Subject: Laser-welding arms for our hire fleet

We rent welding equipment to fabrication shops and need a floor-mounted six-axis articulated arm that carries a laser welding head. We expect to take about 1,000 a year. Hirers are often new to robots, and each unit moves to another site every few weeks by crane and pallet.

The arm must carry 10 kg at its tool flange, head included, and reach at least 1,400 mm from its upright axis to that flange. It should swing through at least 300° about its base. We want 150°/s or more on the first three axes and 225°/s on the wrist axes. Seams repeat all day, so it must return to a taught point within ±0.05 mm. Complete with head it may weigh 170 kg, and its base must fit a 650 × 500 mm area, cable plugs not counted.

The tool flange is to be ISO 9409-1-50-4-M6. Our cabinets supply 220 V drive power and end in two size 16B heavy-duty plugs. The head is a 1,500 W wobble type. Its 24 mm lead should not bend tighter than a 60 mm radius in regular work.

Shops are dusty and sometimes wet: IP54, please. Hirers do drive axes past their travel, and that should cost us a cheap part, not the arm. Positions must survive weeks unplugged, and our fitters must be able to find every axis's zero with hand tools. They also need to take off a damaged front end without rewiring the rest.

This is a mid-priced product. Price matters, but so does a unit standing idle. We assume a normal robot builder's resources: machining, sheet metal, plastics, printing and electronics assembly in house or nearby, with foundries, gear cutters, heat treaters and catalogue drive suppliers.

---

**1. What the loads ask**

Stretched level, 10 kg at the flange loads the shoulder (J2) with 10 × 9.81 × 1.407 = 138 N m. With the links I estimate 480 N m at J2 and 167 N m at the elbow (J3). At the wrist, the payload 115 mm from J5 gives 11 N m, and the wrist itself about 2. The base axis (J1) carries no weight moment about its own axis; it has to accelerate the stretched arm. Hire adds crashes, lifting and frequent re-siting.

**2. Reach without a linkage**

The J2 axis lies 180 mm out and 470 mm up. The upper arm is 635 mm, the elbow offset 150, the forearm 640 and the flange 115 beyond the wrist centre. Reach is 180 + 635 + √(640² + 150²) + 115 = 1,587 mm.

A parallel linkage would keep the J3 motor and reducer at the shoulder. It saves 6.9 kg × 9.81 × 0.635 = 43 N m at J2, less the weight of its own rods, and adds bearings to wear. J3's drive therefore sits in the elbow. The upper arm stands on one side of both joints, so each motor drum closes with a single cap on the other side.

**3. Drives, axis by axis**

J1 to J3 get cycloidal reducers, whose own bearings carry the links. J4 to J6 get lighter strain wave units.

- J1: 1.5 kW, 92:1. The reducer limits it to 490 N m rated, 1,225 peak. With about 70 kg m² stretched out, full speed takes 70 × 3.3 / 1,225 = 0.19 s.
- J2: 7.16 N m × 101 = 723, or 575 N m after losses, against 480.
- J3: 2.39 × 107.66 = 257, or 205 N m after losses, against 167.
- J4: 400 W; the reducer allows 39 N m, against 13 with the wrist bent square.
- J5: 200 W; 25 N m, against 13.
- J6: 200 W; 16 N m, which holds 10 kg up to 160 mm off its axis.

A motor on the J1 axis would block the cables. It stands 88 mm behind, and a 23:65 gear pair drives a hollow reducer. The teeth are hobbed to size and only their skin is hardened, which avoids grinding but needs 0.18 mm of backlash. At full reach that is 0.18 / 65 / 32.54 × 1,587 = 0.14 mm.

The J2 and J3 input gears ride on their motor shafts alone, so each motor pilot is held within 0.03 mm of its reducer's seat.

**4. A wrist too small for its motor**

A J6 motor in line with the flange would be 98 mm long before its shaft and reducer, with only 115 mm available. Both wrist motors therefore lie across the forearm, facing opposite ways, with one belt under each side cover. J6's drive runs along the J5 axis on a shaft and turns through mitre gears. The price is that the J6 motor must follow whenever J5 moves.

**5. Hard drives on soft castings**

The base is grey iron, as it never moves. The five moving housings are A356-T6. An iron upper arm would add about 25 kg and break the 170 kg limit.

Six M14 screws hold the arm to J2. At 70 kN each, a bare head would press the aluminium with 70,000 / 170 = 410 MPa, twice its yield of 200. Hardened bars, 27 × 81 × 8 mm under each three screws, bring this to 140 MPa. Friction at 0.12 then holds about 2,400 N m, against 1,500 peak. J3 has smaller bars and J5 a washer ring. J5's joint is greased, so its eight M5 hold 8 × 10 kN × 0.020 m × 0.08 = 128 N m, against 100 N m from its brake.

**6. Crashes and lost zeros**

J1 to J3 have steel stops in rubber, each with one slim part meant to bend. At peak torque J1 pushes with 1,225 / 0.144 = 8.5 kN. Its nose, 24 × 18 mm in S355 and loaded 36 mm from its foot, gives way at about 25 kN. A solid stop would pass the blow on to screws and castings.

Every joint has two slots that one straight 6 × 6 mm key enters together at zero. Two cells keep the encoders' turn counts. Each has its own fuse and diode, so one can be changed while the other works.

**7. Cables that twist, and a lead that loops**

The harness twists along J1 over 495 mm and the wrist's share along J4 over 455 mm, at most about 400° a metre. Between turret and elbow it runs in one unbroken conduit through the hollow upper arm. J5 and J6 have their own harness, with two plug pairs in the elbow.

The 24 mm laser lead does not fit through J4's 29 mm bore beside the 8.5 mm wrist harness. It runs outside from a clip on the elbow, with 1,480 mm free to the head.

**8. Standing, lifting and sealing**

Each of four foot lugs has an M16 anchor hole and an M16 eyebolt thread. Two 12 mm dowel holes bring a unit back to its place. Covers seal on foam squeezed from 2 to 1.3 mm; brass sleeves take the screw force, so the foam cannot be crushed. Steel plates seal on nitrile. A V-ring closes the gap under the turret.

**How it is made, at 1,000 a year**

- Housings: sand cast round cores, with 1.5° draft and about 3 mm of machining stock, then milled and painted. Sand moulds suit these hollow shapes without large metal dies.
- Covers: ABS, injection moulded, 3 mm walls. One mould makes both forearm covers.
- Plates, brackets, stops and washer bars: laser cut, then bent, drilled or hardened as needed.
- Shafts, flanges and gears: turned, with ground lands where seals run.
- Head holder: three 6061 plates and a turned centring ring.
- Gaskets: die cut. Buffers: moulded nitrile.
- Bought: motors with brakes and absolute encoders, reducers, belts, mitre gears, bearings, shaft seals, O-rings, sockets and the laser head. The J2 reducer's output is tapped M14 to order, so its dimensions need the supplier's confirmation.

**Assembly and service**

1. Fit the J1 reducer in the turret, lower it onto the base and bolt the carrier from below.
2. Add the cable tube, the J1 motor and the J2 drive, then the upper arm.
3. Build the elbow on the bench, with the J4 belt in before its motor, and bolt it on.
4. Build the wrist into the forearm, then screw the forearm to J4. Scallops let a long bit reach its eight M6.
5. Lay the harnesses, fit the wrist motors and tension the belts by sliding their plates.
6. Grease, set zeros, close the covers and mount the head.

To change the front end, a fitter opens the elbow's back cover, frees the laser lead and the wrist harness, parts its two plug pairs and undoes those eight M6.

**Check against the brief**

The model that follows still lacks the lifting frame and wrist stops asked for below, and both hold up its release. The barred wrist angles and J1's one-sided approach are settings, due before the first hire.

- Payload 10 kg: J1 to J6 suffice on estimated link masses; to be tested. J5 holds the full load only up to about 120 mm beyond the flange.
- Reach 1,400 mm: met, 1,587.
- Swing 300°: met, 330°.
- Speeds: the drives are set to 173°/s (J2) and 254°/s (J4) at the slowest. Lifting the stretched arm that fast takes 480 × 3.0 / 0.8 = 1,800 W from J2's 1,500 W motor, and J3 takes 167 × 3.9 / 0.8 = 810 W from its 750 W one, so both only briefly. Whether their overload curves allow a full stroke has to be worked out; to be tested.
- ±0.05 mm: to be tested. Approached from both sides, a point at full reach would miss it, since J1's gears alone give ±0.07. The controller must therefore bring J1 to each taught point from the same side every time, so that the same tooth flanks meet and the gears' 0.14 mm of play drops out.
- Mass 170 kg: met, 154 with head.
- Base 650 × 500 mm: met, about 565 × 400.
- Flange, 220 V and 16B sockets: met, with four M6 on a 50 mm circle, a 31.5 mm bore and a 6 mm dowel hole, 220 V motors and two 16B sockets.
- Lead radius 60 mm: missed near the ends of J4, J5 and J6, where I estimate 34 mm. Welds must be taught away from there. The controller must bar those angles while the head is on, which costs wrist travel; I have yet to find where they begin.
- IP54: to be tested.
- Overtravel: J1 to J3 to be tested. Missed on J4 to J6, which have only software limits. Each needs a stop with a cheap part that bends before the reducer suffers; its size has to be worked out, and J4 will lose some travel and J6 over half of its 720°.
- Zeros, unplugged storage and front-end change: provided for; storage time to be tested.
- Crane and pallet: missed for the crane. Four M16 eyebolts are provided for, but they sit at the feet, below the centre of gravity, so a unit could tip in its slings. A removable frame on their threads must raise the sling points above it and pass outside the shoulder and the folded arm, which straight posts would hit; its shape and strength have to be worked out. Balance with the arm folded is to be tested. On a pallet, the four M16 anchor holes can hold the base down; the pallet's size and bolting are still to be settled.
- Price: not costed; castings, drives and assembly must be priced at 1,000 a year before release.

design.py (build123d, millimetres) builds the pieces and their assembly, and ends with product, the parts list, where each made piece names the folder of its shop programs. Its other words: bodies: what moves as one, the first standing still; joins: how the copies of a body hold; joints: a tree, each at 0 in the pose drawn; couples: gears, screws, belts and cables; order: each copy with the way it comes from, and how far; show: about six seconds of the product at work; stands: false if it is held, hung or bolted down; mounted: what a wall, door or bench holds; yearly: how many are made in a year; spec: the ratings, loads, sizes and flows of such a product; drives: what moves each axis; tools: tool points with their payload; unit: two parts of one bought reducer or screw; harnesses: wires and cables with their ends, holds and runs, cut to length; tolerances: datums, sizes and fits that matter, by piece. Part 1 of 5:

FILE: design.py
"""Six-axis articulated welding arm, 10 kg payload, with a laser welding head.

Each link is drawn in its own frame: X forward, Y to the robot's left, Z up.
"""
import math
from bisect import bisect
from functools import cache
from itertools import accumulate
from typing import NamedTuple

from build123d import *


# Axes
J2_OUT, J2_UP = 180, 470
ARM_LENGTH = 635
J4_UP = 150
FOREARM_LENGTH = 640
FLANGE_OUT = 115
POSE = {"J1": 5, "J2": -27, "J3": 33.5, "J4": 0, "J5": 52, "J6": -8}  # from the zero marks; J2, J3 and J5 count forward and down
RANGES = {"J1": (-165, 165), "J2": (-70, 95), "J3": (-75, 85), "J4": (-180, 180), "J5": (-115, 115), "J6": (-360, 360)}
SPEEDS = {"J1": 190, "J2": 173, "J3": 223, "J4": 254, "J5": 270, "J6": 342}

# Castings, covers and fastenings in general
STOCK = 3  # machining stock
DRAFT = 1.5
SLOPE = math.tan(math.radians(DRAFT))
LEAD = 0.5  # lead-in of seats
CORD_LEAD = (0.9, 20)  # lead-in of a bore that an O-ring enters: its width, and its angle to the axis
PLAY = 0.04  # off a spigot's diameter
PILOT_TRUE = 0.03  # a motor's pilot to its reducer's seat
BOND = 0.03  # at a bearing's ring, for retaining compound
TIGHT = 0.008  # on a bearing's journal (k5) and on a dowel pin (m6)
PIN_PRESS, PIN_SLIP = -0.02, 0.03  # on the hole that keeps a dowel pin (P7), and on the one that it slips into (F8)
COVER_WALL, COVER_FOOT, GROOVE = 3, 3, 9
GASKET, GASKET_GAP = 1, 0.8  # rubber under steel plates: as cut, and as squeezed
FOAM, FOAM_GAP, FOAM_WIDE = 2, 1.3, 13  # closed-cell foam under covers: as cut, as squeezed, and its width
LIMITER, LIMITER_FLANGE, LIMITER_PRESS = (4.8, 6.5), (8, 0.7), 0.08  # brass sleeves in the covers take the screws' force and set that squeeze
RIM = 11.5  # width of a cover's seat
CLEAR = {3: 3.4, 4: 4.5, 5: 5.5, 6: 6.6, 8: 9, 10: 11, 14: 15, 16: 18}
PITCH = {3: 0.5, 4: 0.7, 5: 0.8, 6: 1, 8: 1.25, 10: 1.5, 14: 2, 16: 2}
HEAD = {3: 5.5, 4: 7, 5: 8.5, 6: 10, 8: 13, 10: 16, 14: 21}  # ISO 4762
HEX_KEY = {3: 2.5, 4: 3, 5: 4, 6: 5, 8: 6, 10: 8, 14: 12}
SHEAR_PIN, PIN_IN_HUB = (12, 24), 10  # hardened dowels under dogs and carriers; how far they stand out of a carrier
ZERO_SLOT, ZERO_CORNER, ZERO_DEEP = (6, 16), 1.6, 8  # a straight 6 x 6 key enters both slots of a joint at its zero
ZERO_RUN, ZERO_PAD = 14, 16  # from a slot's end to its open mouth; width of a cast pad for it

# Base
BASE_TOP, BASE_R_TOP, BASE_R_FOOT = 190, 130, 148
BASE_WALL = 9
FOOT_HIGH, FOOT_SEAT = 22, 20
LUG_TIP, LUG_HALF, FOOT_WAIST = 232, 52, 166
ANCHOR_R, ANCHOR_HALF = 205, 26
EYE_SEAT, EYE_BOSS = 29, 40  # height and diameter, for the 27 mm shank and 35 mm collar of a DIN 580 M16 eyebolt
DOWEL_AT = ((162, 88), (162, -88))
BOX_BACK, BOX_HALF, BOX_EAVES, BOX_WALL = -320, 95, 176, 7
BOX_TOP, ROOF_HALF, ROOF_FRONT, SWEEP_R = 214, 62, -186, 160  # the roof rises behind the turret's sweep
DOG_TROUGH = 78  # width of the trough in the roof in which the J1 stop lies
DECK_UNDER, DECK_TOP = 130, 146
BOX_MID = 92  # height of the connector plate's middle
PLATE_SIZE, PANEL_SIZE, PANEL_AT = (170, 156), (150, 132), (-235, 104, 97)
PLATE_T, SHEET_T = 4, 2
BOTTOM_R, BOTTOM_RECESS = 147, 8
CUP_R, DRAIN_D, DRAINS = 115, 6, (-16, 16)
V_RING_SEAT, V_RING_WIDE = 238, 7  # as fitted
J1_ZERO_R = 127  # the key passes outside the V-ring
J1_OUTLET, CLIP_POST = (0, 134, 138), (-108, 16, 50)

# Turret
SKIRT_UNDER, SKIRT_TOP, SKIRT_R = 192, 244, 130
FLARE_FROM, FLARE_R = 213, 149  # the skirt widens to a round shoulder
SKIRT_RIB = (66, 10, 116, 290)  # place, thickness, reach and top of the gusset on its left
TURRET_WALL = 9
TOWER_TOP = 385
TOWER_ROWS = [(212, -120, 40, -70, 70, 3), (234, -156, 40, -84, 84, 3.5), (266, -174, 40, -90, 90, 4.5), (TOWER_TOP + STOCK, -174, 40, -90, 90, 4.5)]
NECK_ROWS = [(215, -40, 122, -74, 74, 2.5), (250, -40, 134, -80, 80, 2.8), (290, -30, 160, -82, 82, 3), (335, -8, 200, -82, 82, 3.5), (382, 42, 232, -82, 82, 4), (425, 66, 240, -80, 80, 4), (470, 86, 230, -76, 76, 4)]
DRUM_R, DRUM_HALF = 103.5, 106
MOTOR_DECK, GEAR_ROOF = 268, 246
J2_MOTOR_FACE = -6
TURRET_GLAND = (0, -100, 320)
GLAND_R, GLAND_SCREWS, GLAND_HOLE, GLAND_T = 38, 32, 44, 4
HOOD_HIGH, SHOULDER_CAP_HIGH = 112, 80
HOOD_FLUTE = (-90, 100, 12, 3)  # middle, length, width and depth
DRUM_STOPS, J2_STOP_R = (-29, 125), 110
J1_STOP_R, J1_LUG_WIDE = 136, 26
J2_OUTLET = (10, -34)  # lean, and place along the drum

# Upper arm
ARM_FACE, CARRIER_FACE = -108, -112
LOWER_HUB_R, UPPER_HUB_R = 103, 75
ARM_FRONT_R, ARM_BACK_R = 975, 4000
ARM_INNER_BOW = [(-115, -84), (0, -93), (50, -112), (100, -135), (170, -149), (300, -156), (450, -154), (545, -141), (595, -118), (635, -96), (722, -84)]  # along, across
ARM_OUTER_BOW = [(-115, -186), (0, -211), (140, -238), (280, -247), (450, -236), (560, -216), (635, -199), (722, -179)]
ARM_WALL, ARM_HOLLOW, ARM_HUBS = 11, (30, 16), (70, 50)
LOWER_WINDOW, UPPER_WINDOW = (78, (-24, 96), 27), (53, (-20, -64), 29)  # radius at the hub, place and radius of the tip
LOWER_FLOOR, UPPER_FLOOR = -164, -152
ARM_SPINE = [(150, -20, -239, -146), (230, -27, -246, -154), (320, -30, -246, -156), (410, -27, -239, -156), (500, -20, -228, -149)]  # along, middle, outer and inner face
ARM_BRIDGES = [(-22, -218, 136), (-18, -203, 526)]
J3_STOP, J3_STOP_R = 93, 79
ARM_DOG, ARM_DOG_R, ARM_EARTH_AT = -144.5, 111, (10, 44)
WASHER_BARS = {"J2": (27, 8), "J3": (20, 6)}  # width and thickness

# Elbow
ELBOW_WALL, ELBOW_DRUM_WALL = 10, 8.5  # thick enough to feed the rims as they freeze
ELBOW_BACK, ELBOW_BACK_LEAN = (-90, 133), 27
ELBOW_ROWS = [(*ELBOW_BACK, ELBOW_BACK_LEAN, 108, 72, 4), (-32, 133, 12, 112, 77, 3.3), (24, 133, 0, 113, 77, 2.7), (62, 141, 0, 94, 71, 2.3), (96, J4_UP, 0, 62, 62, 2)]  # middle, lean, half height, half width, fullness
BULGE_ROWS = [(-64, 122, 176, -73, -20, 2.4), (-30, 112, 198, -88, -10, 2.4), (20, 112, 202, -90, -10, 2.2), (82, 116, 198, -87, -10, 2)]
NOSE_R, NOSE_FACE = 64, 100
ELBOW_BOSS_R, ELBOW_DRUM_R, ELBOW_CAP_FACE, ELBOW_CAP_HIGH = 76, 79, 86, 36
ELBOW_TAIL, ELBOW_TAIL_R = (-54, 58), 40
J3_MOTOR_FACE, BULKHEAD, BELT_ROOM = -32, 22.5, (16, 42)
ELBOW_GLAND = (-24, -82, 163)
ELBOW_COLLAR = (83, 28, 48)  # radius; where it begins to fall to the boss, and where it meets it
J3_OVERRUN, ELBOW_LUG_FROM, ELBOW_LUG_TO = 2, 72, 104  # the lugs meet their stop so many degrees past the range, and strike only its tip
ELBOW_LUG = ((66, 0), (92, 0), (89, 14), (62, 30), (56, 22))  # outward along the stop, and away from its flank
J3_OUTLET = (-135, -55)  # lean, and place along the boss
BELT_WINDOW = (30, 92)  # both spans of the J4 belt are seen and plucked through it
HOSE_PAD, HOSE_PAD_SIZE = (14, 0, 247), (48, 64)
NOSE_LUG = (70, 220, 34, 30)  # middle, length and height of the round lug on top of the nose
RATING_PLATE, RATING_AT = (68, 16, 0.5), (54, 52, 216)
RATING_LEAN, RATING_TILT, RATING_TURN = 30, 46, 15  # its pad leans forward and to the left, and is turned in its plane

# Forearm and wrist
J4_OUTPUT, FOREARM_ROOT, ROOT_R = 102, 112, 58
FOREARM_ROWS = [(FOREARM_ROOT - STOCK, ROOT_R, ROOT_R, 2), (122, ROOT_R, ROOT_R, 2), (170, 48.5, 48.5, 2), (235, 44, 44, 2), (300, 42, 42, 2), (350, 46, 44, 2.3), (400, 62, 50, 3), (445, 69, 53.5, 4.5), (470, 69, 53, 5)]  # along, half width, half height, fullness
FOREARM_WALL = 6
FOREARM_LUG, J4_ZERO_R = (114, 154, 66), 63  # ends and top of the lug that has the J4 zero slot; that slot's floor
FORK_BACK, FORK_BACK_R, FORK_R, FORK_HALF = 443, 55.5, 58.5, 74
GAP_HALF, GAP_ROOT = 44, 562
LEDGE, MOTOR_WINDOW, FORK_CORE = 62, (421, 555, 33), 33
SIDE_COVER_HIGH = 23
TIE_BAR, TIE_BAR_SIZE = (388, 17), (26, 8)  # cast across the neck, for the harness: its place along and up, and its section
TIE_EYE, TIE_EYES = 12, (-10, 10)  # the tie goes through these two
WRIST_R, WRIST_HUB_R, WRIST_HALF, WRIST_NOSE_R = 49, 39, 42, 42
J5_OUTPUT, J6_OUTPUT = 40, 102
WRIST_BORE, WRIST_CORE = 52, (23, 24.5)
ROOT_SPIGOT, ROOT_PILOT, ROOT_SCREWS, ROOT_FLANGE = 46, 4, 104, 10
SCALLOP = (46, 16.5)  # length and width of the recess for a root screw
TRUNNION_SCREWS, PULLER_SCREWS = 62, 44
WRIST_NIPPLE = (7, 15, 47)
J5_ZERO_R = FORK_R - 3
WASHER_RING, J5_PIN, J5_PIN_AT, J5_PIN_OUT = (29, 51, 3), (6, 18), (13, 0), 8  # under the J5 output's screws; its dowel, and how far that stands out
ZERO_BLOCK, ZERO_FINGER, ZERO_BLOCK_R, J6_ZERO_R = (4, 28, 6), (32, 12), 32.7, 26.5  # its foot, its finger, its underside; the end of the tool flange's slot


class Motor(NamedTuple):
    """An AC servo motor."""
    frame: float
    pilot: float
    circle: float
    screw: int
    flange: float
    shaft: float
    reach: float
    key: float
    rotor: float
    lengths: tuple  # stator, brake, encoder
    plug: tuple  # power socket: name, width, height, depth


class Cycloidal(NamedTuple):
    """A two-stage cycloidal reducer on its own angular contact bearings."""
    carrier: float
    body: float
    flange: float
    flange_at: tuple
    spigot: float
    length: float
    circle: float
    count: int
    screw: int
    outputs: tuple
    output_screw: int
    output_ring: float  # bore of the O-ring between the grease and the output screws
    first_screw: float  # angle
    pin: tuple
    grease: tuple


class StrainWave(NamedTuple):
    """A closed strain wave unit on its own crossed roller bearing."""
    flange: float
    circle: float
    screw: int
    body: float
    depth: float
    high: float
    output: float
    output_circle: float
    output_count: int
    shaft_end: float
    bore: float = 0
    output_screw: int = 4


class Dog(NamedTuple):
    """A steel stop whose nose bends in a crash."""
    foot: tuple  # length and width
    long: float
    nose: float  # width
    rubber: float  # on each flank of the nose
    rubber_from: float


# Drives
MOTOR_130 = Motor(130, 110, 145, 8, 12, 22, 50, 6, 66, (105, 45, 30), ("Mega-Fit 2x3", 18.8, 13.4, 11))
MOTOR_80 = Motor(80, 70, 90, 6, 8, 19, 35, 6, 42, (76, 30, 22), ("Mini-Fit 2x3", 14.2, 10, 9))
MOTOR_60 = Motor(60, 50, 70, 5, 7, 14, 30, 5, 32, (66, 28, 20), ("Micro-Fit 2x3", 10.3, 7.3, 6))
MOTOR_60_SHORT = MOTOR_60._replace(lengths=(50, 28, 20))
J1_OUTPUTS = tuple((70 * math.cos(t), 70 * math.sin(t)) for t in (math.radians(120 * k + a) for k in range(3) for a in (-17, 0, 17)))
J1_REDUCER = Cycloidal(176, 186, 222, (24, 46), 190, 68, 205, 8, 10, J1_OUTPUTS, 10, 120, 22.5, ((36, 62),), ((0, -54),))
J2_REDUCER = Cycloidal(140, 160, 189, (22, 42), 160, 74, 174, 16, 8, tuple((x, y) for x in (-42, 42) for y in (-27, 0, 27)), 14, 45, 0, ((0, -56),), ((0, -16),))
J3_REDUCER = Cycloidal(94, 113, 133, (20, 36), 113, 56, 123, 16, 5, tuple((x, y) for x in (-32, 32) for y in (-19, 0, 19)), 10, 45, 11.25, ((0, -35),), ((0, -16),))
CYCLOIDALS = {"J1": J1_REDUCER, "J2": J2_REDUCER, "J3": J3_REDUCER}
J4_REDUCER = StrainWave(115, 102, 4, 90, 27.5, 21, 76, 57, 12, 54.5, 29)  # forearm and payload tilt its bearing with 118 N m; it bears 258 running and 1000 at a stop
J5_REDUCER = StrainWave(91, 83, 3, 74, 11, 21, 62, 40, 8, 46.5, output_screw=5)
J6_REDUCER = StrainWave(84, 74, 3, 64, 16, 30, 54, 42, 8, 86)
WAVE_FLANGE, WAVE_SCREWS = 9, 12
J4_SEAT, J5_SEAT, J6_SEAT = J4_OUTPUT - J4_REDUCER.high, J5_OUTPUT + J5_REDUCER.high, J6_OUTPUT - J6_REDUCER.high
RATIOS = {"J1": 32.54, "J2": 101, "J3": 107.66, "J4": 50, "J5": 50, "J6": 50}  # of the reducers
MODULE, PINION_TEETH, WHEEL_TEETH, GEAR_WIDTH, BACKLASH = 2, 23, 65, 14, 0.09  # the backlash comes off each gear; centre error and run-out of 0.25 would close it
J1_MOTOR_OUT = MODULE * (PINION_TEETH + WHEEL_TEETH) / 2
BELT_PITCH, BELT_WIDTH = 5, 9  # HTD 5M
BELTS = {"J4": (22, 31, 47), "J5": (18, 24, 94), "J6": (18, 19, 66)}  # teeth of the motor's pulley, the driven pulley and the belt
MOTOR_PLATE_T, PLATE_SLOTS, PLATE_EAR = 5, (17, 38), (24, 43.5)
SEALS = {"J1": (45, 62, 8), "J2": (40, 62, 7), "J3": (30, 47, 7), "J6": (16, 30, 7)}  # DIN 3760 A
WRIST_BEARING, SHAFT_BEARING = (70, 90, 10), (12, 28, 8)  # 6814 and 6001
WRIST_BEARING_AT, WRIST_SEAT_FLOOR = 50.4, 50  # the J5 reducer locates the wrist, so this bearing's outer ring floats
SHAFT, SHAFT_COLLAR = 12, 16  # of the wrist's input shafts
KEY, KEY_SEAT, KEY_AT = (4, 10), 3.5, 7  # DIN 6885 A; its floor from the axis, its middle from the shaft's end
END_WASHER, END_GAP, SHIM = (16, 2.5), 0.5, (18, 0.5)  # a shaft ends short of its hub's face, so that the washer clamps the hub
MITRE_TEETH, MITRE_TOE, MITRE_BACK, MITRE_HUB = 20, 15.5, 32, 28
PULLEY_AT, PULLEY_HUB, PULLEY_FACE, PULLEY_BORE = 11, 7, 10, 14  # from the motor's flange; lengths of the hub, the teeth and a driven pulley's bore
J1_HUB, J1_HUB_SCREWS, WHEEL_AT = 78, 66, 220
J4_HUB, J4_HUB_SCREWS = 42, 35.5
TUBE_BORE, TUBE_SEAT, TUBE_FLANGE, TUBE_TOP = 39, 46, (76, 5), 262
SLEEVE, SLEEVE_COLLAR = (22.5, 26), (45, 2)
CORD, CORD_GROOVE = 2, (2.7, 1.5)  # O-rings: cord, width and depth of the groove
STRETCH = 0.018  # of an O-ring in the groove of a spigot

# Connector box
SOCKET_AT, SOCKET_FLANGE, SOCKET_HOLES, SOCKET_CUTOUT = 38, (43, 113, 4), (16, 51.5), (35, 82)  # heavy-duty connector, size 16B
BOARD_SIZE, BOARD_HOLES, BOARD_AT, STANDOFF = (60, 100, 1.6), (25, 45), 112, (4.2, 10)
CELL, CELLS_AT = (18.5, 50.5), ((38, -14), (38, 14))  # ER18505
TRAY_SIZE, EARTH_AT, BASE_EARTH_AT = (146, 116), (76, 48), (-58, 0)

# Tool flange, ISO 9409-1-50-4-M6, and the welding head's holder
FLANGE_D, FLANGE_CIRCLE, FLANGE_BORE, FLANGE_DOWEL = 63, 50, 31.5, 6
RING_BORE, RING_COLLAR, RING_IN_FLANGE, RING_IN_ADAPTER, TOOL_PIN_LONG = 26, 8, 5, 4, 20
ADAPTER_T, ADAPTER_HALF, ADAPTER_LOW, ADAPTER_HIGH, ADAPTER_CORNER = 10, 32, -31, 39, 16
HOLDER_T, HOLDER_ARM, HOLDER_KNEE, GUSSET_LENGTH = 8, (46, 108, -106), 96, 64  # the arm's two edges and its end; the edge under the gusset
GUSSET_EYE = (12, ((31, 0),))
HEAD_FEET = (-20, 20)
HEAD_SCREWS = (*((x, y) for x in (53, 101) for y in (-99, -85)), *((x, y) for x in (23, 42) for y in HEAD_FEET))
HEAD_SIDE, HEAD_AXIS, HEAD_MIDDLE, HEAD_BEAM = 42, 77, -72, -16  # the collimator's axis lies at this X and Z, the beam at this Y
HEAD_STEPS = ((96, 118, 34), (118, 126, 38), (126, 134, 28), (134, 152, 32))  # focusing lens, cover glass, neck and air knife: from, to, and side
HEAD_NOZZLE = ((152, 157, 20), (157, 160, 12))  # from, to, and radius
SOCKET_FROM, HOSE_D, CONDUIT_D = 86, 24, 31
BOOT_D, BOOT_CUFF, BOOT_LONG = (40, 30), 16, 50  # diameter on the head and at its tip; length of its cuff, and overall
HOSE_CLIP_TURN = 45  # the clip leads the loop out to the left, so that it comes back over the forearm's neck

# Stops and cable supports
STOP_LONG, J3_STOP_LONG, STOP_WIDE, STOP_HIGH = 42, 58, 16, 12
STOP_HOLES, STOP_SCREW, STOP_BUFFER, STOP_CORNER, STOP_PAD = (9, 33), 8, 5, 10, 26
STOP_PIN = (8, 16)  # a hardened dowel between the two screws
DRUM_STOP_FROM, DRUM_PAD_FROM, ARM_STOP_FROM = -102, -54, -150
DOG_FOOT, DOG_HIGH, DOG_HOLES, DOG_SCREW, DOG_CORNER, BUFFER_END = (56, 60), 18, (17, 19), 10, 2.5, 2
J1_DOG, J2_DOG = Dog(DOG_FOOT, 100, 24, 9, 72), Dog(DOG_FOOT, 80, 16, 15, 60)  # the noses lie in their rubber
ARM_DOG_FROM = -168
BRIDGE_SIZE, BRIDGE_SCREWS, BRIDGE_GRIP = (50, 14, 10), 19, 12
BRACKET_HOLES, BRACKET_FOOT = 7, 20
TURRET_BRACKET, ELBOW_BRACKET = (177, 36, 4), (54, 28, 3)  # from the foot to the clip, width, thickness
TIE_BRACKET, TIE_SCREWS, TIE_AT, TIE_WAIST = (25, 15, 2), (10, 22), 16, 8  # leg, width, thickness
DRUM_TIE, TAIL_TIE, TAIL_LEAN = (-10, DRUM_HALF, -76), (67, 56, 56), -15  # the tie brackets' heels from the J2 and J3 axes
SHELF_TIES, TIE_HOLE = {"trunk": (44, 46), "wrist": (42, -34), "J4": (86, 8)}, 5  # on the elbow bracket's leg
BUNDLES = {"trunk": 15, "wrist": 8.5, "J4": 9.2, "J3": 6.8, "J2": 8.4}  # across, where they are tied
TRUNK_D, CLIP_WIDE, CLIP_SPACER = 17, 12, (10, 15)  # the harness where it twists along J1
CLIP_BAND, CLIP_TAB = 2.8, 2.2

# The clip of the harness where it twists along J4
P_CLIP_D = 9  # diameter of the cable, pipe or hose that it holds
P_CLIP_W = 12  # width of the steel band
P_CLIP_T = 0.8  # thickness of the band
P_CLIP_LINER = 1.5  # thickness of the rubber under the band
P_CLIP_BEND = 1.5  # inner radius of the upper leg's bend
P_CLIP_HOLE = 5.3  # screw hole
P_CLIP_HX = 13.0  # from the bundle's axis to the screw
P_CLIP_END = 19.0  # from the bundle's axis to the legs' end
P_CLIP_RUN = 5.03  # straight rubber on the lower leg
P_CLIP_ARC = 283  # how far the rubber goes round the loop
P_CLIP_WIDE = 14.4  # width over the rubber
P_CLIP_HIGH, P_CLIP_LEGS = P_CLIP_D / 2 + P_CLIP_LINER + P_CLIP_T, 2 * P_CLIP_T + 0.2
TURRET_LEG, ELBOW_LEG = (high + CLIP_SPACER[1] for high in (TRUNK_D / 2 + CLIP_BAND, P_CLIP_HIGH))  # each bracket's leg from its axis

UP, DOWN = (Align.CENTER, Align.CENTER, Align.MIN), (Align.CENTER, Align.CENTER, Align.MAX)
X, Y, Z = Vector(1, 0, 0), Vector(0, 1, 0), Vector(0, 0, 1)
MIDDLE = ((0, 0),)


# ---------------------------------------------------------------- outlines and flowing bodies

def face_at(origin, out, x=None):
    """The plane of a face that looks along out."""
    return Plane(origin=origin, z_dir=out, x_dir=x if x is not None else (Y if abs(out.X) > 0.9 else X))


def leaning(angle):
    """The way that leans forward from upright by this angle."""
    return Vector(math.sin(math.radians(angle)), 0, math.cos(math.radians(angle)))


def ring(across, count, start=0.0):
    turns = [math.radians(start + 360 * k / count) for k in range(count)]
    return tuple((across / 2 * math.cos(t), across / 2 * math.sin(t)) for t in turns)


def corners(x, y, middle=0.0):
    return tuple((middle + i * x, j * y) for i, j in ((1, 1), (-1, 1), (-1, -1), (1, -1)))


def flipped(places):
    """The same places, seen from the other side."""
    return tuple((x, -y) for x, y in places)


def turned(profile, at=Plane.XY):
    """The solid of the profile (radius, height) about the plane's normal."""
    half = Face(Wire.make_polygon([at.from_local_coords((r, 0, z)) for r, z in profile]))
    return Solid.revolve(half, 360, Axis(at.origin, at.z_dir))


def teardrop(r1, tip, r2):
    """A band round a circle at the origin and a circle at tip."""
    tip = Vector(*tip)
    along, spread = tip.normalized(), math.degrees(math.acos((r1 - r2) / tip.length))
    left, right = along.rotate(Axis.Z, spread), along.rotate(Axis.Z, -spread)
    return Wire([Edge.make_three_point_arc(left * r1, along * -r1, right * r1), Edge.make_line(right * r1, tip + right * r2),
                 Edge.make_three_point_arc(tip + right * r2, tip + along * r2, tip + left * r2), Edge.make_line(tip + left * r2, left * r1)])


def oblong(w, h, r, at=(0, 0)):
    sharp = Face.make_rect(w, h, Plane(origin=at))
    return (sharp.fillet_2d(r, sharp.vertices()) if r > 0 else sharp).outer_wire()


def oblongs(w, h, r, at=(0, 0)):
    """An oblong outline that can be set in."""
    return lambda inset: oblong(w - 2 * inset, h - 2 * inset, r - inset, at)


def cushion(half_x, half_y, crown, r, at=(0, 0)):
    """An oblong whose sides are crowned."""
    tips = corners(half_x - crown, half_y - crown)
    sides = ((0, half_y), (-half_x, 0), (0, -half_y), (half_x, 0))
    sharp = Face(Wire([Edge.make_three_point_arc(tips[k], sides[k], tips[(k + 1) % 4]) for k in range(4)]))
    return Pos(*at) * sharp.fillet_2d(r, sharp.vertices()).outer_wire()


def stacked(outline, levels, at=Plane.XY):
    """A drafted solid through outline(inset) at each (height, inset)."""
    return Solid.make_loft([at.offset(z) * outline(inset) for z, inset in levels], ruled=True)


def oval(x0, x1, y0, y1, n, slope=SLOPE):
    """A full oval, widest at its middle and leaning in from there by the draft. n: 2 an ellipse, 6 nearly square."""
    x, y, half, edges = (x0 + x1) / 2, (y0 + y1) / 2, (x1 - x0) / 2, []
    for high in (y1 - y, y0 - y):
        lean = slope * abs(high)
        turns = [k * math.pi / 200 for k in range(201)]
        rise = [abs(math.sin(t)) ** (2 / n) if 0 < k < 200 else 0 for k, t in enumerate(turns)]
        fine = [(x + (half - lean * r) * math.copysign(abs(math.cos(t)) ** (2 / n), math.cos(t)), y + high * r) for t, r in zip(turns, rise)]
        run = [0, *accumulate(map(math.dist, fine, fine[1:]))]
        spots = [(bisect(run, s := run[-1] * k / 12) - 1, s) for k in range(1, 12)]
        points = [fine[0], *([a + (b - a) * (s - run[i]) / (run[i + 1] - run[i]) for a, b in zip(fine[i], fine[i + 1])] for i, s in spots), fine[-1]]
        ways = [Vector(-lean, way * high).normalized() * (run[-1] / 12) for way in (1, -1)]
        edges.append(Edge.make_spline([Vector(*p) for p in points], ways, parameters=list(range(13)), scale=False))
    return Wire(edges)


def even(rows, count):
    """Rows at even steps, on curves that pass through the given ones and never overshoot them."""
    steps = [math.hypot(b[0] - a[0], max(abs(v - u) for u, v in zip(a[1:5], b[1:5]))) for a, b in zip(rows, rows[1:])]
    rates = [[(v - u) / h for u, v in zip(a, b)] for a, b, h in zip(rows, rows[1:], steps)]
    slopes = [rates[0], *([2 * p * q / (p + q) if p * q > 0 else 0 for p, q in zip(a, b)] for a, b in zip(rates, rates[1:])), rates[-1]]
    for i in range(count):
        s, k = i * sum(steps) / (count - 1), 0
        while k < len(steps) - 1 and s > steps[k]:
            s, k = s - steps[k], k + 1
        t, h = s / steps[k], steps[k]
        yield [(1 + 2 * t) * (1 - t) ** 2 * a + t * (1 - t) ** 2 * h * p + t * t * (3 - 2 * t) * b + t * t * (t - 1) * h * q
               for a, b, p, q in zip(rows[k], rows[k + 1], slopes[k], slopes[k + 1])]


def flowing(rows, at, count=14):
    """A smooth solid along the plane's normal through rows (height, x0, x1, y0, y1, fullness)."""
    return Solid.make_loft([at.offset(row[0]) * oval(*row[1:]) for row in even(rows, count)])


def hollow(rows, wall):
    """The rows of the room inside a wall."""
    def thick(k, i):
        a, b = rows[max(k - 1, 0)], rows[min(k + 1, len(rows) - 1)]
        return wall * math.hypot(1, (b[i] - a[i]) / (b[0] - a[0]))
    return [(r[0], *(r[i] + thick(k, i) * (1 if i % 2 else -1) for i in range(1, 5)), r[5]) for k, r in enumerate(rows)]


def domed(row, depth):
    """Rows that close a body at this row, over depth."""
    h, x0, x1, y0, y1, n = row
    x, y = (x0 + x1) / 2, (y0 + y1) / 2
    return [(h - depth * (1 - math.sqrt(1 - f * f)), x + (x0 - x) * f, x + (x1 - x) * f, y + (y0 - y) * f, y + (y1 - y) * f, n) for f in (1, 0.95, 0.8, 0.6, 0.4, 0.15)]


def rib(at, wide, inner, outer, start, end):
    """A drafted pad on a barrel: at looks along the barrel's axis, its X outward. It narrows from start to end."""
    def outline(inset):
        return oblong(outer - inner - 2 * inset, wide - 2 * inset, 3, ((outer + inner) / 2, 0))
    return stacked(outline, [(start, -SLOPE * abs(end - start)), (end, 0)], at)


# ---------------------------------------------------------------- the castings' skins

UPRIGHT = Plane.XY
FORWARD = face_at((0, 0, 0), X)
SHOULDER = face_at((J2_OUT, 0, J2_UP), Y)
LEFT, RIGHT = face_at((0, 0, 0), Y), face_at((0, 0, 0), -Y)
ANCHORS, EYEBOLTS = (tuple(tuple(Vector(ANCHOR_R, side * (-1) ** k * ANCHOR_HALF).rotate(Axis.Z, 45 + 90 * k))[:2] for k in range(4)) for side in (-1, 1))
EYE_SEATS = [face_at((x, y, EYE_SEAT), Z) for x, y in EYEBOLTS]  # the folded arm is lifted on four M16 eyebolts


def foot_outline(inset):
    tips = [Vector(LUG_TIP - inset, side * (LUG_HALF - inset / 2)).rotate(Axis.Z, 45 + 90 * k) for k in range(4) for side in (-1, 1)]
    edges = []
    for k in range(4):
        waist = Vector(FOOT_WAIST - inset, 0).rotate(Axis.Z, 90 * (k + 1))
        edges += [Edge.make_line(tips[2 * k], tips[2 * k + 1]), Edge.make_three_point_arc(tips[2 * k + 1], waist, tips[(2 * k + 2) % 8])]
    sharp = Face(Wire(edges))
    return sharp.fillet_2d(24 - inset, sharp.vertices()).outer_wire()


def box_body(back, front, floor, wall=0.0):
    """The connector box under its hipped roof, or with wall the room in it."""
    half, top, ridge = BOX_HALF - wall, BOX_TOP - wall, ROOF_HALF - wall / 2
    levels = ((floor, back - 3.5, front, half + 3.5), (BOX_EAVES - wall / 2, back, front, half), (top - 20, back + 1, ROOF_FRONT + 20 - wall, half - 6),
              (top - 6, back + 5, ROOF_FRONT + 6 - wall, half - 18), (top, back + 12, ROOF_FRONT - wall, ridge))
    return Solid.make_loft([UPRIGHT.offset(z) * oblong(x1 - x0, 2 * y, 12 - wall, ((x0 + x1) / 2, 0)) for z, x0, x1, y in levels], ruled=True)


def dog_trough(wall=0.0):
    """It is open toward the turret; with wall, the metal round it."""
    long = J1_DOG.long + 30
    return stacked(oblongs(long + 2 * wall, DOG_TROUGH + 2 * wall, 12, (long / 2 - 9, 0)), [(STOCK - wall, 0), (BOX_TOP - BASE_TOP + 1, -2)], BASE_STOP)


@cache
def base_skin():
    with BuildPart() as skin:
        add(stacked(foot_outline, [(-STOCK, 0), (FOOT_HIGH - 2, 0.8), (FOOT_HIGH, 2.8)]))
        with BuildSketch(Plane.XZ) as cone:
            Polygon((0, 10), (BASE_R_FOOT + 14, 10), (BASE_R_FOOT + 14, FOOT_HIGH - 1), (BASE_R_FOOT, FOOT_HIGH), (BASE_R_TOP, BASE_TOP + STOCK), (0, BASE_TOP + STOCK), align=None)
            fillet(cone.vertices().sort_by_distance((BASE_R_FOOT, FOOT_HIGH))[0], 10)
        revolve(axis=Axis.Z)
        add(box_body(BOX_BACK - 2, -60, -STOCK) - dog_trough() - turned([(0, BOX_EAVES + 8), (SWEEP_R, BOX_EAVES + 8), (SWEEP_R + 18, BOX_TOP + 1), (0, BOX_TOP + 1)]))
        add(stacked(oblongs(56, DOG_FOOT[1] + 8, 6, (-SWEEP_R + 10, 0)), [(BOX_EAVES, -2), (BASE_TOP + STOCK, 0)]))  # carries the J1 stop's nose
        add(stacked(oblongs(PANEL_SIZE[0] + 8, 20, 4, (PANEL_AT[0], PANEL_AT[1] - 8)), [(-STOCK, -3.2), (PANEL_AT[2] + PANEL_SIZE[1] / 2 + 6, 0)]))  # seat of the side panel
        add([boss(seat, EYE_BOSS / 2, 10) for seat in EYE_SEATS])
    return skin.part


def boss(at, r, deep):
    """A round boss that stands STOCK proud of its finished face."""
    return turned([(0, -deep), (r + 0.12 * deep, -deep), (r, STOCK), (0, STOCK)], at)


def skirt_rib():
    x, thick, reach, top = SKIRT_RIB
    low = SKIRT_TOP - 6
    return Solid.make_loft([LEFT.offset(y) * oblong(wide, z - low, 3, (x, -(z + low) / 2)) for y, wide, z in ((74, thick + 3, top), (reach, thick, SKIRT_TOP + 1))])


@cache
def turret_skin():
    end = DRUM_HALF + STOCK
    with BuildPart() as skin:
        with BuildSketch(Plane.XZ) as skirt:
            Polygon((0, SKIRT_UNDER - STOCK), (SKIRT_R, SKIRT_UNDER - STOCK), (SKIRT_R, FLARE_FROM), (FLARE_R, SKIRT_TOP), (70, SKIRT_TOP + 12), (0, SKIRT_TOP + 12), align=None)
            fillet(skirt.vertices().sort_by_distance((FLARE_R, SKIRT_TOP))[0], 10)
        revolve(axis=Axis.Z)
        add(flowing(TOWER_ROWS, UPRIGHT))
        add(flowing(NECK_ROWS, UPRIGHT))
        add(skirt_rib())
        add(turned([(0, -end), (DRUM_R - 2, -end), (DRUM_R, 0), (DRUM_R - 2, end), (0, end)], SHOULDER))
        add(boss(face_at(TURRET_GLAND, -Y), GLAND_R + 2, 60))
        for angle in DRUM_STOPS:
            add(rib(face_at(SHOULDER.origin, -Y, leaning(angle)), STOP_PAD, 94, J2_STOP_R + 1.5, -DRUM_PAD_FROM, end))
        add(stacked(lambda i: oblong(44 - 2 * i, J1_LUG_WIDE - i, 5, (SKIRT_R - i / 2, 0)), [(SKIRT_UNDER - STOCK, 0), (212, 0), (SKIRT_TOP - 5, 4)]))  # lug that meets the J1 stop
    return skin.part


def arm_outline(inset):
    """The arm from the side: two hubs, a hollow front and a full back."""
    low, top, r1, r2 = Vector(0, 0), Vector(0, ARM_LENGTH), LOWER_HUB_R - inset, UPPER_HUB_R - inset

    def flank(radius):  # a negative radius is hollow
        d1, d2 = abs(radius - r1), abs(radius - r2)
        along = (d1 ** 2 - d2 ** 2 + ARM_LENGTH ** 2) / (2 * ARM_LENGTH)
        centre = Vector(math.sqrt(d1 ** 2 - along ** 2), along)
        return [centre + (p - centre).normalized() * abs(radius) for p in (low, top / 2, top)]
    front, back = flank(-ARM_FRONT_R - inset), flank(ARM_BACK_R - inset)
    return Wire([Edge.make_three_point_arc(*front), Edge.make_three_point_arc(front[2], (0, ARM_LENGTH + r2), back[2]),
                 Edge.make_three_point_arc(*back[::-1]), Edge.make_three_point_arc(back[0], (0, -r1), front[0])])


def arm_bow(inset):
    """The arm from the front: a band that bows outward between the hubs."""
    inner = [Vector(-150, y - inset, z) for z, y in ARM_INNER_BOW]
    outer = [Vector(-150, y + inset, z) for z, y in ARM_OUTER_BOW]
    band = Wire([Edge.make_spline(inner), Edge.make_line(inner[-1], outer[-1]), Edge.make_spline(outer[::-1]), Edge.make_line(outer[0], inner[0])])
    return Solid.extrude(Face(band), X * 300)


def arm_window(hub, window, floor, top=250):
    r, tip, tip_r = window
    return stacked(lambda i: teardrop(r - i, tip, tip_r - i), [(-floor + STOCK, 3), (-floor + STOCK + 3, 0), (top, -0.04 * (top + floor))], face_at((0, 0, hub), -Y))


@cache
def arm_skin():
    face = -ARM_FACE - STOCK
    with BuildPart() as skin:
        add(stacked(arm_outline, [(80, -0.5), (255, 3)], RIGHT))
        add(arm_bow(0), mode=Mode.INTERSECT)
        fillet([e for f in skin.faces() if abs(f.normal_at().Y) > 0.5 for e in f.edges()], 12)
        split(bisect_by=RIGHT.offset(face))
        for hub, r in ((0, LOWER_HUB_R), (ARM_LENGTH, UPPER_HUB_R)):
            add(turned([(0, face), (r - 1, face), (r - 2.5, 160), (0, 160)], face_at((0, 0, hub), -Y)))
        swell = (0.3, 0.95, 1, 0.95, 0.3)
        add(flowing([(z, x - 26, x + 26, y - 20 + 5 * f, y - 1 + 5 * f, 3) for (z, x, y, _), f in zip(ARM_SPINE, (-0.3, *swell[1:4], -0.3))], UPRIGHT, 9), mode=Mode.SUBTRACT)  # flute
        add(flowing([(z, x - 42, x + 42, y - 26 + 8 * f, y - 3 + 8 * f, 4) for (z, x, _, y), f in zip(ARM_SPINE, (0, *swell[1:4], 0))], UPRIGHT, 9))  # spine
        add(rib(face_at((0, 0, 0), -Y, leaning(ARM_DOG)), DOG_FOOT[1] + 4, 86, ARM_DOG_R + 1.5, face, 2 - ARM_DOG_FROM))
        add(rib(face_at((0, 0, ARM_LENGTH), -Y, leaning(J3_STOP)), STOP_PAD, 62, J3_STOP_R + 1.5, face, 4 - ARM_STOP_FROM))
    return skin.part


def elbow_section(row, inset=0.0, past=0.0):
    x, z, lean, high, wide, n = row
    at = face_at((x, 0, z), leaning(lean - 90), leaning(lean)).offset(past)
    return at * oval(inset - high, high - inset, inset - wide, wide - inset, n)


def elbow_drum_outline(inset):
    return teardrop(ELBOW_DRUM_R - 2 - inset, (ELBOW_TAIL[0], -ELBOW_TAIL[1]), ELBOW_TAIL_R - inset)


def lug_frames():
    """For each end of J3's range: the plane whose X points at the stop there, and the side on which the lug lies."""
    return [(face_at((0, 0, 0), -Y, leaning(J3_STOP - limit - side * J3_OVERRUN)), side) for limit, side in zip(RANGES["J3"], (-1, 1))]


def elbow_lug(at, side):
    """Its face lies flat on the stop, and a buttress backs it."""
    sharp = Face(Wire.make_polygon([(out, side * (STOP_WIDE / 2 + STOP_BUFFER + back)) for out, back in ELBOW_LUG]))
    outline = sharp.fillet_2d(3, sharp.vertices()).outer_wire()
    return stacked(lambda i: outline.offset_2d(-i) if i else outline, [(ELBOW_LUG_FROM, -SLOPE * (ELBOW_LUG_TO - ELBOW_LUG_FROM)), (ELBOW_LUG_TO, 0)], at)


RATING_FACE = Plane(Pos(RATING_AT) * Rot(0, RATING_LEAN, 0) * Rot(-RATING_TILT, 0, 0) * Rot(0, 0, -RATING_TURN))


@cache
def elbow_skin():
    end = DRUM_HALF + STOCK
    with BuildPart() as skin:
        add(Solid.make_loft([elbow_section(row, past=STOCK * (k == 0)) for k, row in enumerate(ELBOW_ROWS)]))
        add(turned([(0, 40), (NOSE_R, 40), (NOSE_R, NOSE_FACE - 2), (NOSE_R - 5, NOSE_FACE + STOCK), (0, NOSE_FACE + STOCK)], face_at((0, 0, J4_UP), X)))
        add(flowing(BULGE_ROWS[:-1] + domed(BULGE_ROWS[-1], 34), face_at((0, 0, 0), X, Z), 18))
        add(stacked(elbow_drum_outline, [(-40, 8), (-32, -1.3), (0, -2), (ELBOW_CAP_FACE + STOCK, 0)], LEFT))
        add(turned([(0, 20), (ELBOW_BOSS_R + 1.6, 20), (ELBOW_BOSS_R, end), (0, end)], RIGHT))
        add(boss(face_at(ELBOW_GLAND, -Y), GLAND_R + 2, 30))
        r, knee, foot = ELBOW_COLLAR
        add(turned([(0, 0), (r, 0), (r - 1, knee), (ELBOW_BOSS_R, foot), (0, foot)], RIGHT))
        for frame in lug_frames():
            add(elbow_lug(*frame))
        add(stacked(oblongs(*HOSE_PAD_SIZE, 8), [(-18, -7), (2, 0)], face_at(HOSE_PAD, Z)))
        flanks = [(-ZERO_PAD / 2, 0.5), (0, 0), (ZERO_PAD / 2, 0.5)]
        add(stacked(oblongs(22, 12, 3), flanks, face_at((NOSE_FACE - 8.5, 0, J4_UP + J4_ZERO_R), Y)))  # pad of the J4 zero slot
        add(stacked(oblongs(*NOSE_LUG[2:], 12), flanks, face_at((NOSE_LUG[0], 0, NOSE_LUG[1]), Y)))
        add(stacked(oblongs(RATING_PLATE[0] + 2, RATING_PLATE[1] + 2, 3), [(-14, -15), (0, 0)], RATING_FACE))
    return skin.part


def fork_outline(inset):
    """The fork from the side, about the wrist centre."""
    return teardrop(FORK_R - inset, (FORK_BACK - FOREARM_LENGTH, 0), FORK_BACK_R - inset)


def forearm_rows():
    return [(x, -wide, wide, -high, high, n) for x, wide, high, n in FOREARM_ROWS]


@cache
def forearm_skin():
    with BuildPart() as skin:
        extrude(face_at((FOREARM_LENGTH, 0, 0), Y) * Face(fork_outline(0)), FORK_HALF + STOCK - 0.5, both=True)
        add(flowing(forearm_rows(), FORWARD, 20))
        add(stacked(oblongs(200, 2 * GAP_HALF, 12, (GAP_ROOT + 100, 0)), [(-62, -2), (0, 0), (62, -2)]), mode=Mode.SUBTRACT)
        back, front, top = FOREARM_LUG
        add(stacked(lambda i: oblong(front - back - 16 * i, ZERO_PAD - 2 * i, 6, ((front + back) / 2 - 7 * i, 0)), [(42, -2), (top, 0)]))  # its front runs out into the neck
    return skin.part


@cache
def wrist_skin():
    end, hub = WRIST_HALF + 2, WRIST_HUB_R
    with BuildPart() as skin:
        with BuildSketch(Plane.XY) as barrel:
            Polygon((0, -end), (hub, -end), (hub, -27), (WRIST_R, -22), (WRIST_R, 22), (hub, 27), (hub, end), (0, end), align=None)
            fillet(barrel.vertices().group_by(Axis.X)[-1], 9)
        revolve(axis=Axis.Y)
        add(turned([(0, 0), (35, 0), (37, 42), (WRIST_NOSE_R, 56), (WRIST_NOSE_R, J6_SEAT + 2), (0, J6_SEAT + 2)], face_at((0, 0, 0), X, Z)))
        add(stacked(oblongs(ZERO_PAD, 22, 3, (0, WRIST_HALF - 13)), [(-FORK_R - 1, 0), (-30, -1.2)]))  # pad of the J5 zero slot
    return skin.part


# ---------------------------------------------------------------- moulded covers and their gaskets

class Cover(NamedTuple):
    outline: object  # inset -> wire
    high: float
    bevel: tuple  # height and inset of the bevel round the crown
    screws: tuple  # x, y and the way in which each screw's groove opens
    flutes: tuple  # along the crown
    corner: float = 0  # radius at the foot of each groove, and where its back meets the wall

    @property
    def holes(self):
        return tuple(s[:2] for s in self.screws)


def along_rim(outline, places):
    """Screws on the middle of a cover's seat, nearest to these places."""
    middle, edge = outline(RIM / 2), outline(0)
    for place in places:
        at = middle.closest_points(Vertex(*place, 0))[0]
        out = edge.closest_points(Vertex(*at))[0] - at
        yield round(at.X, 1), round(at.Y, 1), round(math.degrees(math.atan2(out.Y, out.X)))


def cover(outline, high, bevel, places, *flutes):
    return Cover(outline, high, bevel, tuple(along_rim(outline, places)), flutes)


def hood_outline(inset):
    _, x0, x1, _, half, _ = TOWER_ROWS[-1]
    return cushion((x1 - x0) / 2 - 0.5 - inset, half - inset, 5, 54 - inset, ((x0 + x1) / 2, 0))


def back_outline(inset):
    *_, high, wide, _ = ELBOW_ROWS[0]
    return cushion(high - inset, wide - inset, 5, 50 - inset)


SHOULDER_CAP = cover(lambda inset: Wire.make_circle(DRUM_R - 2 - inset), SHOULDER_CAP_HIGH, (24, 24), ring(2 * DRUM_R, 4, 5))
HOOD = cover(hood_outline, HOOD_HIGH, (30, 20), corners(52, 90, -67), HOOD_FLUTE)
ELBOW_CAP = cover(elbow_drum_outline, ELBOW_CAP_HIGH, (8, 8), ((72, -26), (26, 72), (-66, 38), (-84, -86)))._replace(corner=COVER_WALL / 2)
BACK_COVER = cover(back_outline, 30, (14, 14), corners(56, 72))
SIDE_COVER = cover(fork_outline, SIDE_COVER_HIGH, (11, 11), ((59, 0), *((x, side * z) for x, z in ((-46, 58), (-150, 57), (-226, 48)) for side in (1, -1))))


def cover_body(c, wall=0.0):
    """A cover's outside, or with wall the room in it. Each screw lies in a groove in the flank."""
    high, (drop, inset) = c.high - wall, c.bevel
    knee = c.high - drop - 0.4 * wall
    with BuildPart() as body:
        add(stacked(c.outline, [(0, wall), (knee, wall + 0.035 * knee), (high, 0.4 * wall + 0.035 * knee + inset)]))
        fillet([e for e in body.edges() if e.bounding_box().size.Z < 0.1 and e.center().Z > 1], 7 - wall)
        for x, y, way in c.screws:
            r = max(GROOVE / 2, LIMITER_FLANGE[0] / 2 + c.corner) + 0.8 * wall
            groove = stacked(lambda i: teardrop(r - i, (20, 0), r + 1 - i), [(-1 if wall else COVER_FOOT, 0), (c.high + 1, -0.02 * c.high)])
            if c.corner and not wall:
                groove = groove.fillet(c.corner, groove.edges().group_by(Axis.Z)[0])
            add(Pos(x, y) * Rot(0, 0, way) * groove, mode=Mode.SUBTRACT)
            if c.corner and wall:
                fillet([e for e in body.edges(Select.NEW) if e.center().Z > 0.1], c.corner)
        for x, long, wide, deep in c.flutes:
            add(stacked(oblongs(long, wide, wide / 2 - 1, (x, 0)), [(high - deep, 1 - wall), (high + 1, -wall)]), mode=Mode.SUBTRACT)
    return body.part


def cover_pins(c):
    """The holes in a cover's feet, into which the limiters are pressed."""
    return [Pos(x, y) * band(0, LIMITER[1] - LIMITER_PRESS, 0, COVER_FOOT) for x, y in c.holes]


def moulded_cover(c):
    outside, room = cover_body(c), cover_body(c, COVER_WALL)
    with BuildPart() as shell:
        add(outside)
        add([room, *cover_pins(c)], mode=Mode.SUBTRACT)
    return shell.part


def make_shoulder_cap():
    return moulded_cover(SHOULDER_CAP)


def make_motor_hood():
    return moulded_cover(HOOD)


def make_elbow_cap():
    return moulded_cover(ELBOW_CAP)


def make_elbow_back_cover():
    return moulded_cover(BACK_COVER)


def make_forearm_cover():
    return moulded_cover(SIDE_COVER)


def gasket(outline, holes, screw):
    with BuildPart() as sheet:
        with BuildSketch():
            add(Face(outline(0), [outline(RIM)]))
            with Locations(*holes):
                Circle(CLEAR[screw] / 2, mode=Mode.SUBTRACT)
        extrude(amount=GASKET)
    return sheet.part


def notches(c):
    """Where a cover's limiters pass its gasket."""
    return [Pos(x, y) * Rot(0, 0, way) * teardrop(LIMITER[1] / 2 + 0.5, (6, 0), LIMITER[1] / 2 + 0.5) for x, y, way in c.screws]


def foam_gasket(c):
    with BuildPart() as sheet:
        with BuildSketch():
            add(Face(c.outline(0), [c.outline(FOAM_WIDE)]))
            add([Face(notch) for notch in notches(c)], mode=Mode.SUBTRACT)
        extrude(amount=FOAM)
    return sheet.part


def make_shoulder_gasket():
    return foam_gasket(SHOULDER_CAP)


def make_hood_gasket():
    return foam_gasket(HOOD)


def make_elbow_cap_gasket():
    return foam_gasket(ELBOW_CAP)


def make_elbow_back_gasket():
    return foam_gasket(BACK_COVER)


def make_forearm_gasket():
    return foam_gasket(SIDE_COVER)

# ---------------------------------------------------------------- machined features

class Flat(NamedTuple):
    """A face that is milled right across, over size."""
    name: str
    plane: Plane
    size: tuple
    at: tuple = (0, 0)
    stock: float = STOCK + 1


class Pocket(NamedTuple):
    """A recess whose floor is the plane. There is metal to cut within band of its outline."""
    name: str
    plane: Plane
    outline: object
    depth: float
    band: float
    corner: float = 11
    count: int = 1  # round the plane's origin


class Seat(NamedTuple):
    """A round recess that goes down from the plane. With a lead-in it is a fit."""
    name: str
    plane: Plane
    d: float
    depth: float
    cored: float = 0
    lead: float = 0
    slope: float = 45  # of the lead-in, to the axis
    datum: bool = False  # bored in line with a reducer's seat; the motor's seat is cut from it
    at: tuple = MIDDLE

    @property
    def lead_long(self):
        return self.lead / math.tan(math.radians(self.slope))


class Groove(NamedTuple):
    """A ring groove that goes down from the plane."""
    name: str
    plane: Plane
    inner: float
    wide: float
    depth: float


class Holes(NamedTuple):
    """Holes that go down from the plane: "drill", "tap", "ream", or "spot" with a flat floor."""
    name: str
    plane: Plane
    at: tuple
    d: float
    depth: float
    kind: str = "drill"
    fine: float = 0  # pitch of a fine thread
    way: float = 0  # how far the tap's drill goes on, as a passage
    point: float = 140  # of that drill

    @property
    def pitch(self):
        return self.fine or PITCH[self.d]

    @property
    def drilled(self):
        return max(self.depth + 3 * self.pitch, self.way) if self.kind == "tap" else self.depth


def faced(name, plane, d, cored=0, stock=STOCK + 1):
    """A round face that is finished to the plane."""
    return Seat(name, plane.offset(stock), d, stock, cored)


def cutters(cut):
    if isinstance(cut, Flat):
        return [Solid.extrude(cut.plane * Face(oblong(*cut.size, 0, cut.at)), cut.plane.z_dir * cut.stock)]
    if isinstance(cut, Pocket):
        return [Solid.extrude(cut.plane * Face(cut.outline(0)), cut.plane.z_dir * cut.depth).rotate(Axis(cut.plane.location), 360 * k / cut.count) for k in range(cut.count)]
    if isinstance(cut, Groove):
        return [cut.plane * band(cut.inner, cut.inner + 2 * cut.wide, -cut.depth, 0)]
    r = cut.d / 2
    profile = [(0, 0), (r, 0), (r, -cut.depth), (0, -cut.depth)]
    if isinstance(cut, Seat) and cut.lead:
        profile[1:2] = [(r + cut.lead, 0), (r, -cut.lead_long)]
    if isinstance(cut, Holes) and cut.kind == "tap":
        core = (cut.d - cut.pitch) / 2
        profile[3:] = [(core, -cut.depth), (core, -cut.drilled), (0, -cut.drilled - core / math.tan(math.radians(cut.point / 2)))]
    return [turned(profile, cut.plane.shift_origin(cut.plane.from_local_coords(at))) for at in cut.at]


def machine(cuts):
    """Cuts these features from the part that is being built."""
    for cut in cuts.values():
        add(cutters(cut), mode=Mode.SUBTRACT)


def listed(*cuts):
    return {cut.name: cut for cut in cuts}


def casting(skin, rooms, cuts):
    with BuildPart() as part:
        add(skin)
        for room in rooms:
            add(room, mode=Mode.SUBTRACT)
        machine(cuts)
    return part.part


def belt_span(axis):
    """The distance between two pulleys at which their belt is taut."""
    small, large, teeth = BELTS[axis]
    free, step = BELT_PITCH * (teeth - (small + large) / 2), BELT_PITCH * (large - small) / (2 * math.pi)
    return (free + math.sqrt(free ** 2 - 8 * step ** 2)) / 4


def case_screws(reducer):
    return ring(reducer.circle, reducer.count, reducer.first_screw)


def motor_screws(motor):
    return ring(motor.circle, 4, 45)


def wave_screws(reducer):
    return ring(reducer.circle, WAVE_SCREWS, 15)


def wave_outputs(reducer):
    return ring(reducer.output_circle, reducer.output_count, 180 / reducer.output_count)


def stop_seat(axis, angle, radius, start, way):
    """Where a stop block sits on a barrel; it runs from start along way."""
    return face_at(Vector(axis) + leaning(angle) * radius + Y * start, leaning(angle), way)


def stop_pad(name, seat, long, wide):
    """The flat under a stop, from the seat's origin onward."""
    return Flat(f"{name} pad", seat, (long, wide + 6), (long / 2, 0), STOCK + 1)


def pin_holes(name, plane, at, fit, deep=None, pin=SHEAR_PIN):
    return Holes(f"{name} pin", plane, at, pin[0] + fit, (deep or pin[1] / 2) + 0.5, "ream")


def pin_slot(name, plane, at, d=SHEAR_PIN[0], deep=PIN_IN_HUB + 0.5):
    """A carrier is centred by its pilot; its dowel only clocks it, in a radial slot."""
    place, wide = plane.from_local_coords(at), d + PIN_SLIP
    return Pocket(f"{name} pin slot", face_at(place, plane.z_dir, place - plane.origin).offset(-deep), oblongs(wide + 1.5, wide, wide / 2 - 0.1), deep, wide / 2, wide / 2)


STOP_SCREWS, STOP_PINS = tuple((x, 0) for x in STOP_HOLES), ((sum(STOP_HOLES) / 2, 0),)
DOG_SCREWS, DOG_PINS = corners(*DOG_HOLES, DOG_FOOT[0] / 2), corners(DOG_HOLES[0], 0, DOG_FOOT[0] / 2)[:2]


def stop_cuts(name, seat):
    return Holes(name, seat, STOP_SCREWS, STOP_SCREW, 17.5, "tap"), pin_holes(name, seat, STOP_PINS, PIN_SLIP, pin=STOP_PIN)


def dog_cuts(name, seat):
    return Holes(name, seat, DOG_SCREWS, DOG_SCREW, 17.5, "tap"), pin_holes(name, seat, DOG_PINS, PIN_SLIP)


def grease_holes(name, plane, at, way, thread=10, **drill):
    return Holes(name, plane, at, 8, thread, "tap", 1, way, **drill)


def zero_slot(axis, start, out, along, deep=ZERO_DEEP):
    """One of the two slots that line up at an axis's zero. Its floor looks out, and runs along from start."""
    wide, long = ZERO_SLOT
    return Pocket(f"{axis} zero slot", face_at(start, out, along), oblongs(long, wide, ZERO_CORNER, (long / 2, 0)), deep, wide / 2, ZERO_CORNER)


TIE_FOOT, TIE_HOLES = TIE_SCREWS[1] + 6, tuple((x, 0) for x in TIE_SCREWS)


def tie_seat(at):
    """The face under the foot of a tie bracket; its X runs along the foot."""
    return face_at(at.origin, at.x_dir, at.z_dir)


def tie_boss(at):
    """It stands in from the wall."""
    return stacked(oblongs(TIE_FOOT, TIE_BRACKET[1] + 12, 3, (TIE_FOOT / 2 + 1, 6.5)), [(-15, 0), (STOCK, 0.5)], tie_seat(at))


def tie_cuts(at):
    return (Pocket("tie bracket seat", tie_seat(at), oblongs(TIE_FOOT + 10, TIE_BRACKET[1] + 2, 5.5, (TIE_FOOT / 2, 0)), STOCK + 1, 9, 5.5),
            Holes("tie bracket", tie_seat(at), TIE_HOLES, 4, 9.5, "tap"))


# ---------------------------------------------------------------- base

FLOOR = face_at((0, 0, 0), -Z)
BOX_FACE, PANEL_FACE = face_at((BOX_BACK, 0, BOX_MID), -X), face_at(PANEL_AT, Y)
PLATE_OUTLINE, PANEL_OUTLINE = oblongs(*PLATE_SIZE, 14), oblongs(*PANEL_SIZE, 14)
PLATE_SCREWS = tuple((x, side * (PLATE_SIZE[1] - RIM) / 2) for x in (-68, 0, 68) for side in (1, -1))
PANEL_SCREWS = corners(55, (PANEL_SIZE[1] - RIM) / 2)
BASE_STOP, J1_OUTLET_FACE = face_at((-J1_STOP_R - J1_DOG.long, 0, BASE_TOP), Z), face_at(J1_OUTLET, Y)
CLIP_POST_FACE = face_at(CLIP_POST, -Z, Y)
TUBE_SCREWS = ring(62, 4, 45)
BOTTOM_FACE, BOTTOM_SCREWS = FLOOR.offset(-BOTTOM_RECESS), ring(2 * BOTTOM_R - RIM, 6, 30)
BASE_CUTS = listed(
    Flat("sole", FLOOR, (534, 408), (-63, 0)),
    faced("deck", FLOOR.offset(-DECK_UNDER), 164, 36),
    Seat("cable tube seat", FLOOR.offset(-DECK_UNDER), TUBE_SEAT, 21, 36, *CORD_LEAD),
    Holes("carrier", FLOOR.offset(-DECK_UNDER), J1_OUTPUTS, CLEAR[10], 21),
    Holes("cable tube", FLOOR.offset(-DECK_UNDER), TUBE_SCREWS, 5, 9, "tap"),
    Holes("earth", FLOOR.offset(-DECK_UNDER), (BASE_EARTH_AT,), 5, 10.5, "tap"),
    faced("clip post", CLIP_POST_FACE, 32),
    Holes("clip", CLIP_POST_FACE, MIDDLE, 5, 11.5, "tap"),
    Seat("bottom recess", FLOOR, 2 * BOTTOM_R + 2, BOTTOM_RECESS, 276),
    Holes("bottom plate", BOTTOM_FACE, BOTTOM_SCREWS, 4, 10.5, "tap"),
    Holes("anchors", FLOOR, ANCHORS, CLEAR[16], FOOT_HIGH + 1),
    Holes("eyebolts", FLOOR, EYEBOLTS, 16, EYE_SEAT + STOCK + 5, "tap"),
    Holes("dowels", FLOOR, DOWEL_AT, 12, FOOT_HIGH + 1, "ream"),
    faced("rim", UPRIGHT.offset(BASE_TOP), 2 * BASE_R_TOP + 8, 2 * CUP_R),
    Pocket("J1 stop seat", BASE_STOP, oblongs(J1_DOG.long + 20, DOG_TROUGH - 4, 11, (J1_DOG.long / 2 + 3, 0)), STOCK + 1, DOG_TROUGH / 2 - 2),
    Groove("V-ring seat", UPRIGHT.offset(BASE_TOP), V_RING_SEAT, 13, V_RING_WIDE + BASE_TOP - SKIRT_UNDER),
    Seat("carrier seat", UPRIGHT.offset(DECK_TOP + 4), J1_REDUCER.carrier, 4, 40, LEAD),
    Holes("anchor seats", UPRIGHT.offset(FOOT_HIGH), ANCHORS, 32, FOOT_HIGH - FOOT_SEAT, "spot"),
    *(faced(f"eyebolt seat {k}", seat, EYE_BOSS + 6, 8) for k, seat in enumerate(EYE_SEATS, 1)),
    pin_slot("carrier", UPRIGHT.offset(DECK_TOP), *flipped(J1_REDUCER.pin)),
    Holes("grease way", UPRIGHT.offset(DECK_TOP), flipped(J1_REDUCER.grease), 7, DECK_TOP - J1_OUTLET[2] + 3, "spot"),
    *dog_cuts("J1 stop", BASE_STOP),
    Flat("plate seat", BOX_FACE, (200, 230), stock=6),
    Holes("plate", BOX_FACE, PLATE_SCREWS, 5, 10, "tap"),
    Pocket("panel seat", PANEL_FACE, oblongs(PANEL_SIZE[0] + 2, PANEL_SIZE[1] + 2, 14), 6, 18),
    Holes("panel", PANEL_FACE, PANEL_SCREWS, 5, 9, "tap"),
    Holes("outlet seat", J1_OUTLET_FACE.offset(4), MIDDLE, 16, 4, "spot"),
    grease_holes("J1 outlet", J1_OUTLET_FACE, MIDDLE, J1_OUTLET[1] + J1_REDUCER.grease[0][1]),
    Holes("drains", face_at((0, J1_OUTLET[1] + 1, DECK_TOP + 6), Y), tuple((x, 0) for x in DRAINS), DRAIN_D, 31, "spot"),
    zero_slot("J1", (0, J1_ZERO_R, SKIRT_UNDER - V_RING_WIDE - ZERO_RUN), Y, Z, 6),
)


def base_cup():
    """The open room round the J1 reducer."""
    return turned([(0, DECK_TOP + 4), (CUP_R - 6, DECK_TOP + 4), (CUP_R - 1.5, DECK_TOP + 9), (CUP_R, BASE_TOP + 6), (0, BASE_TOP + 6)])
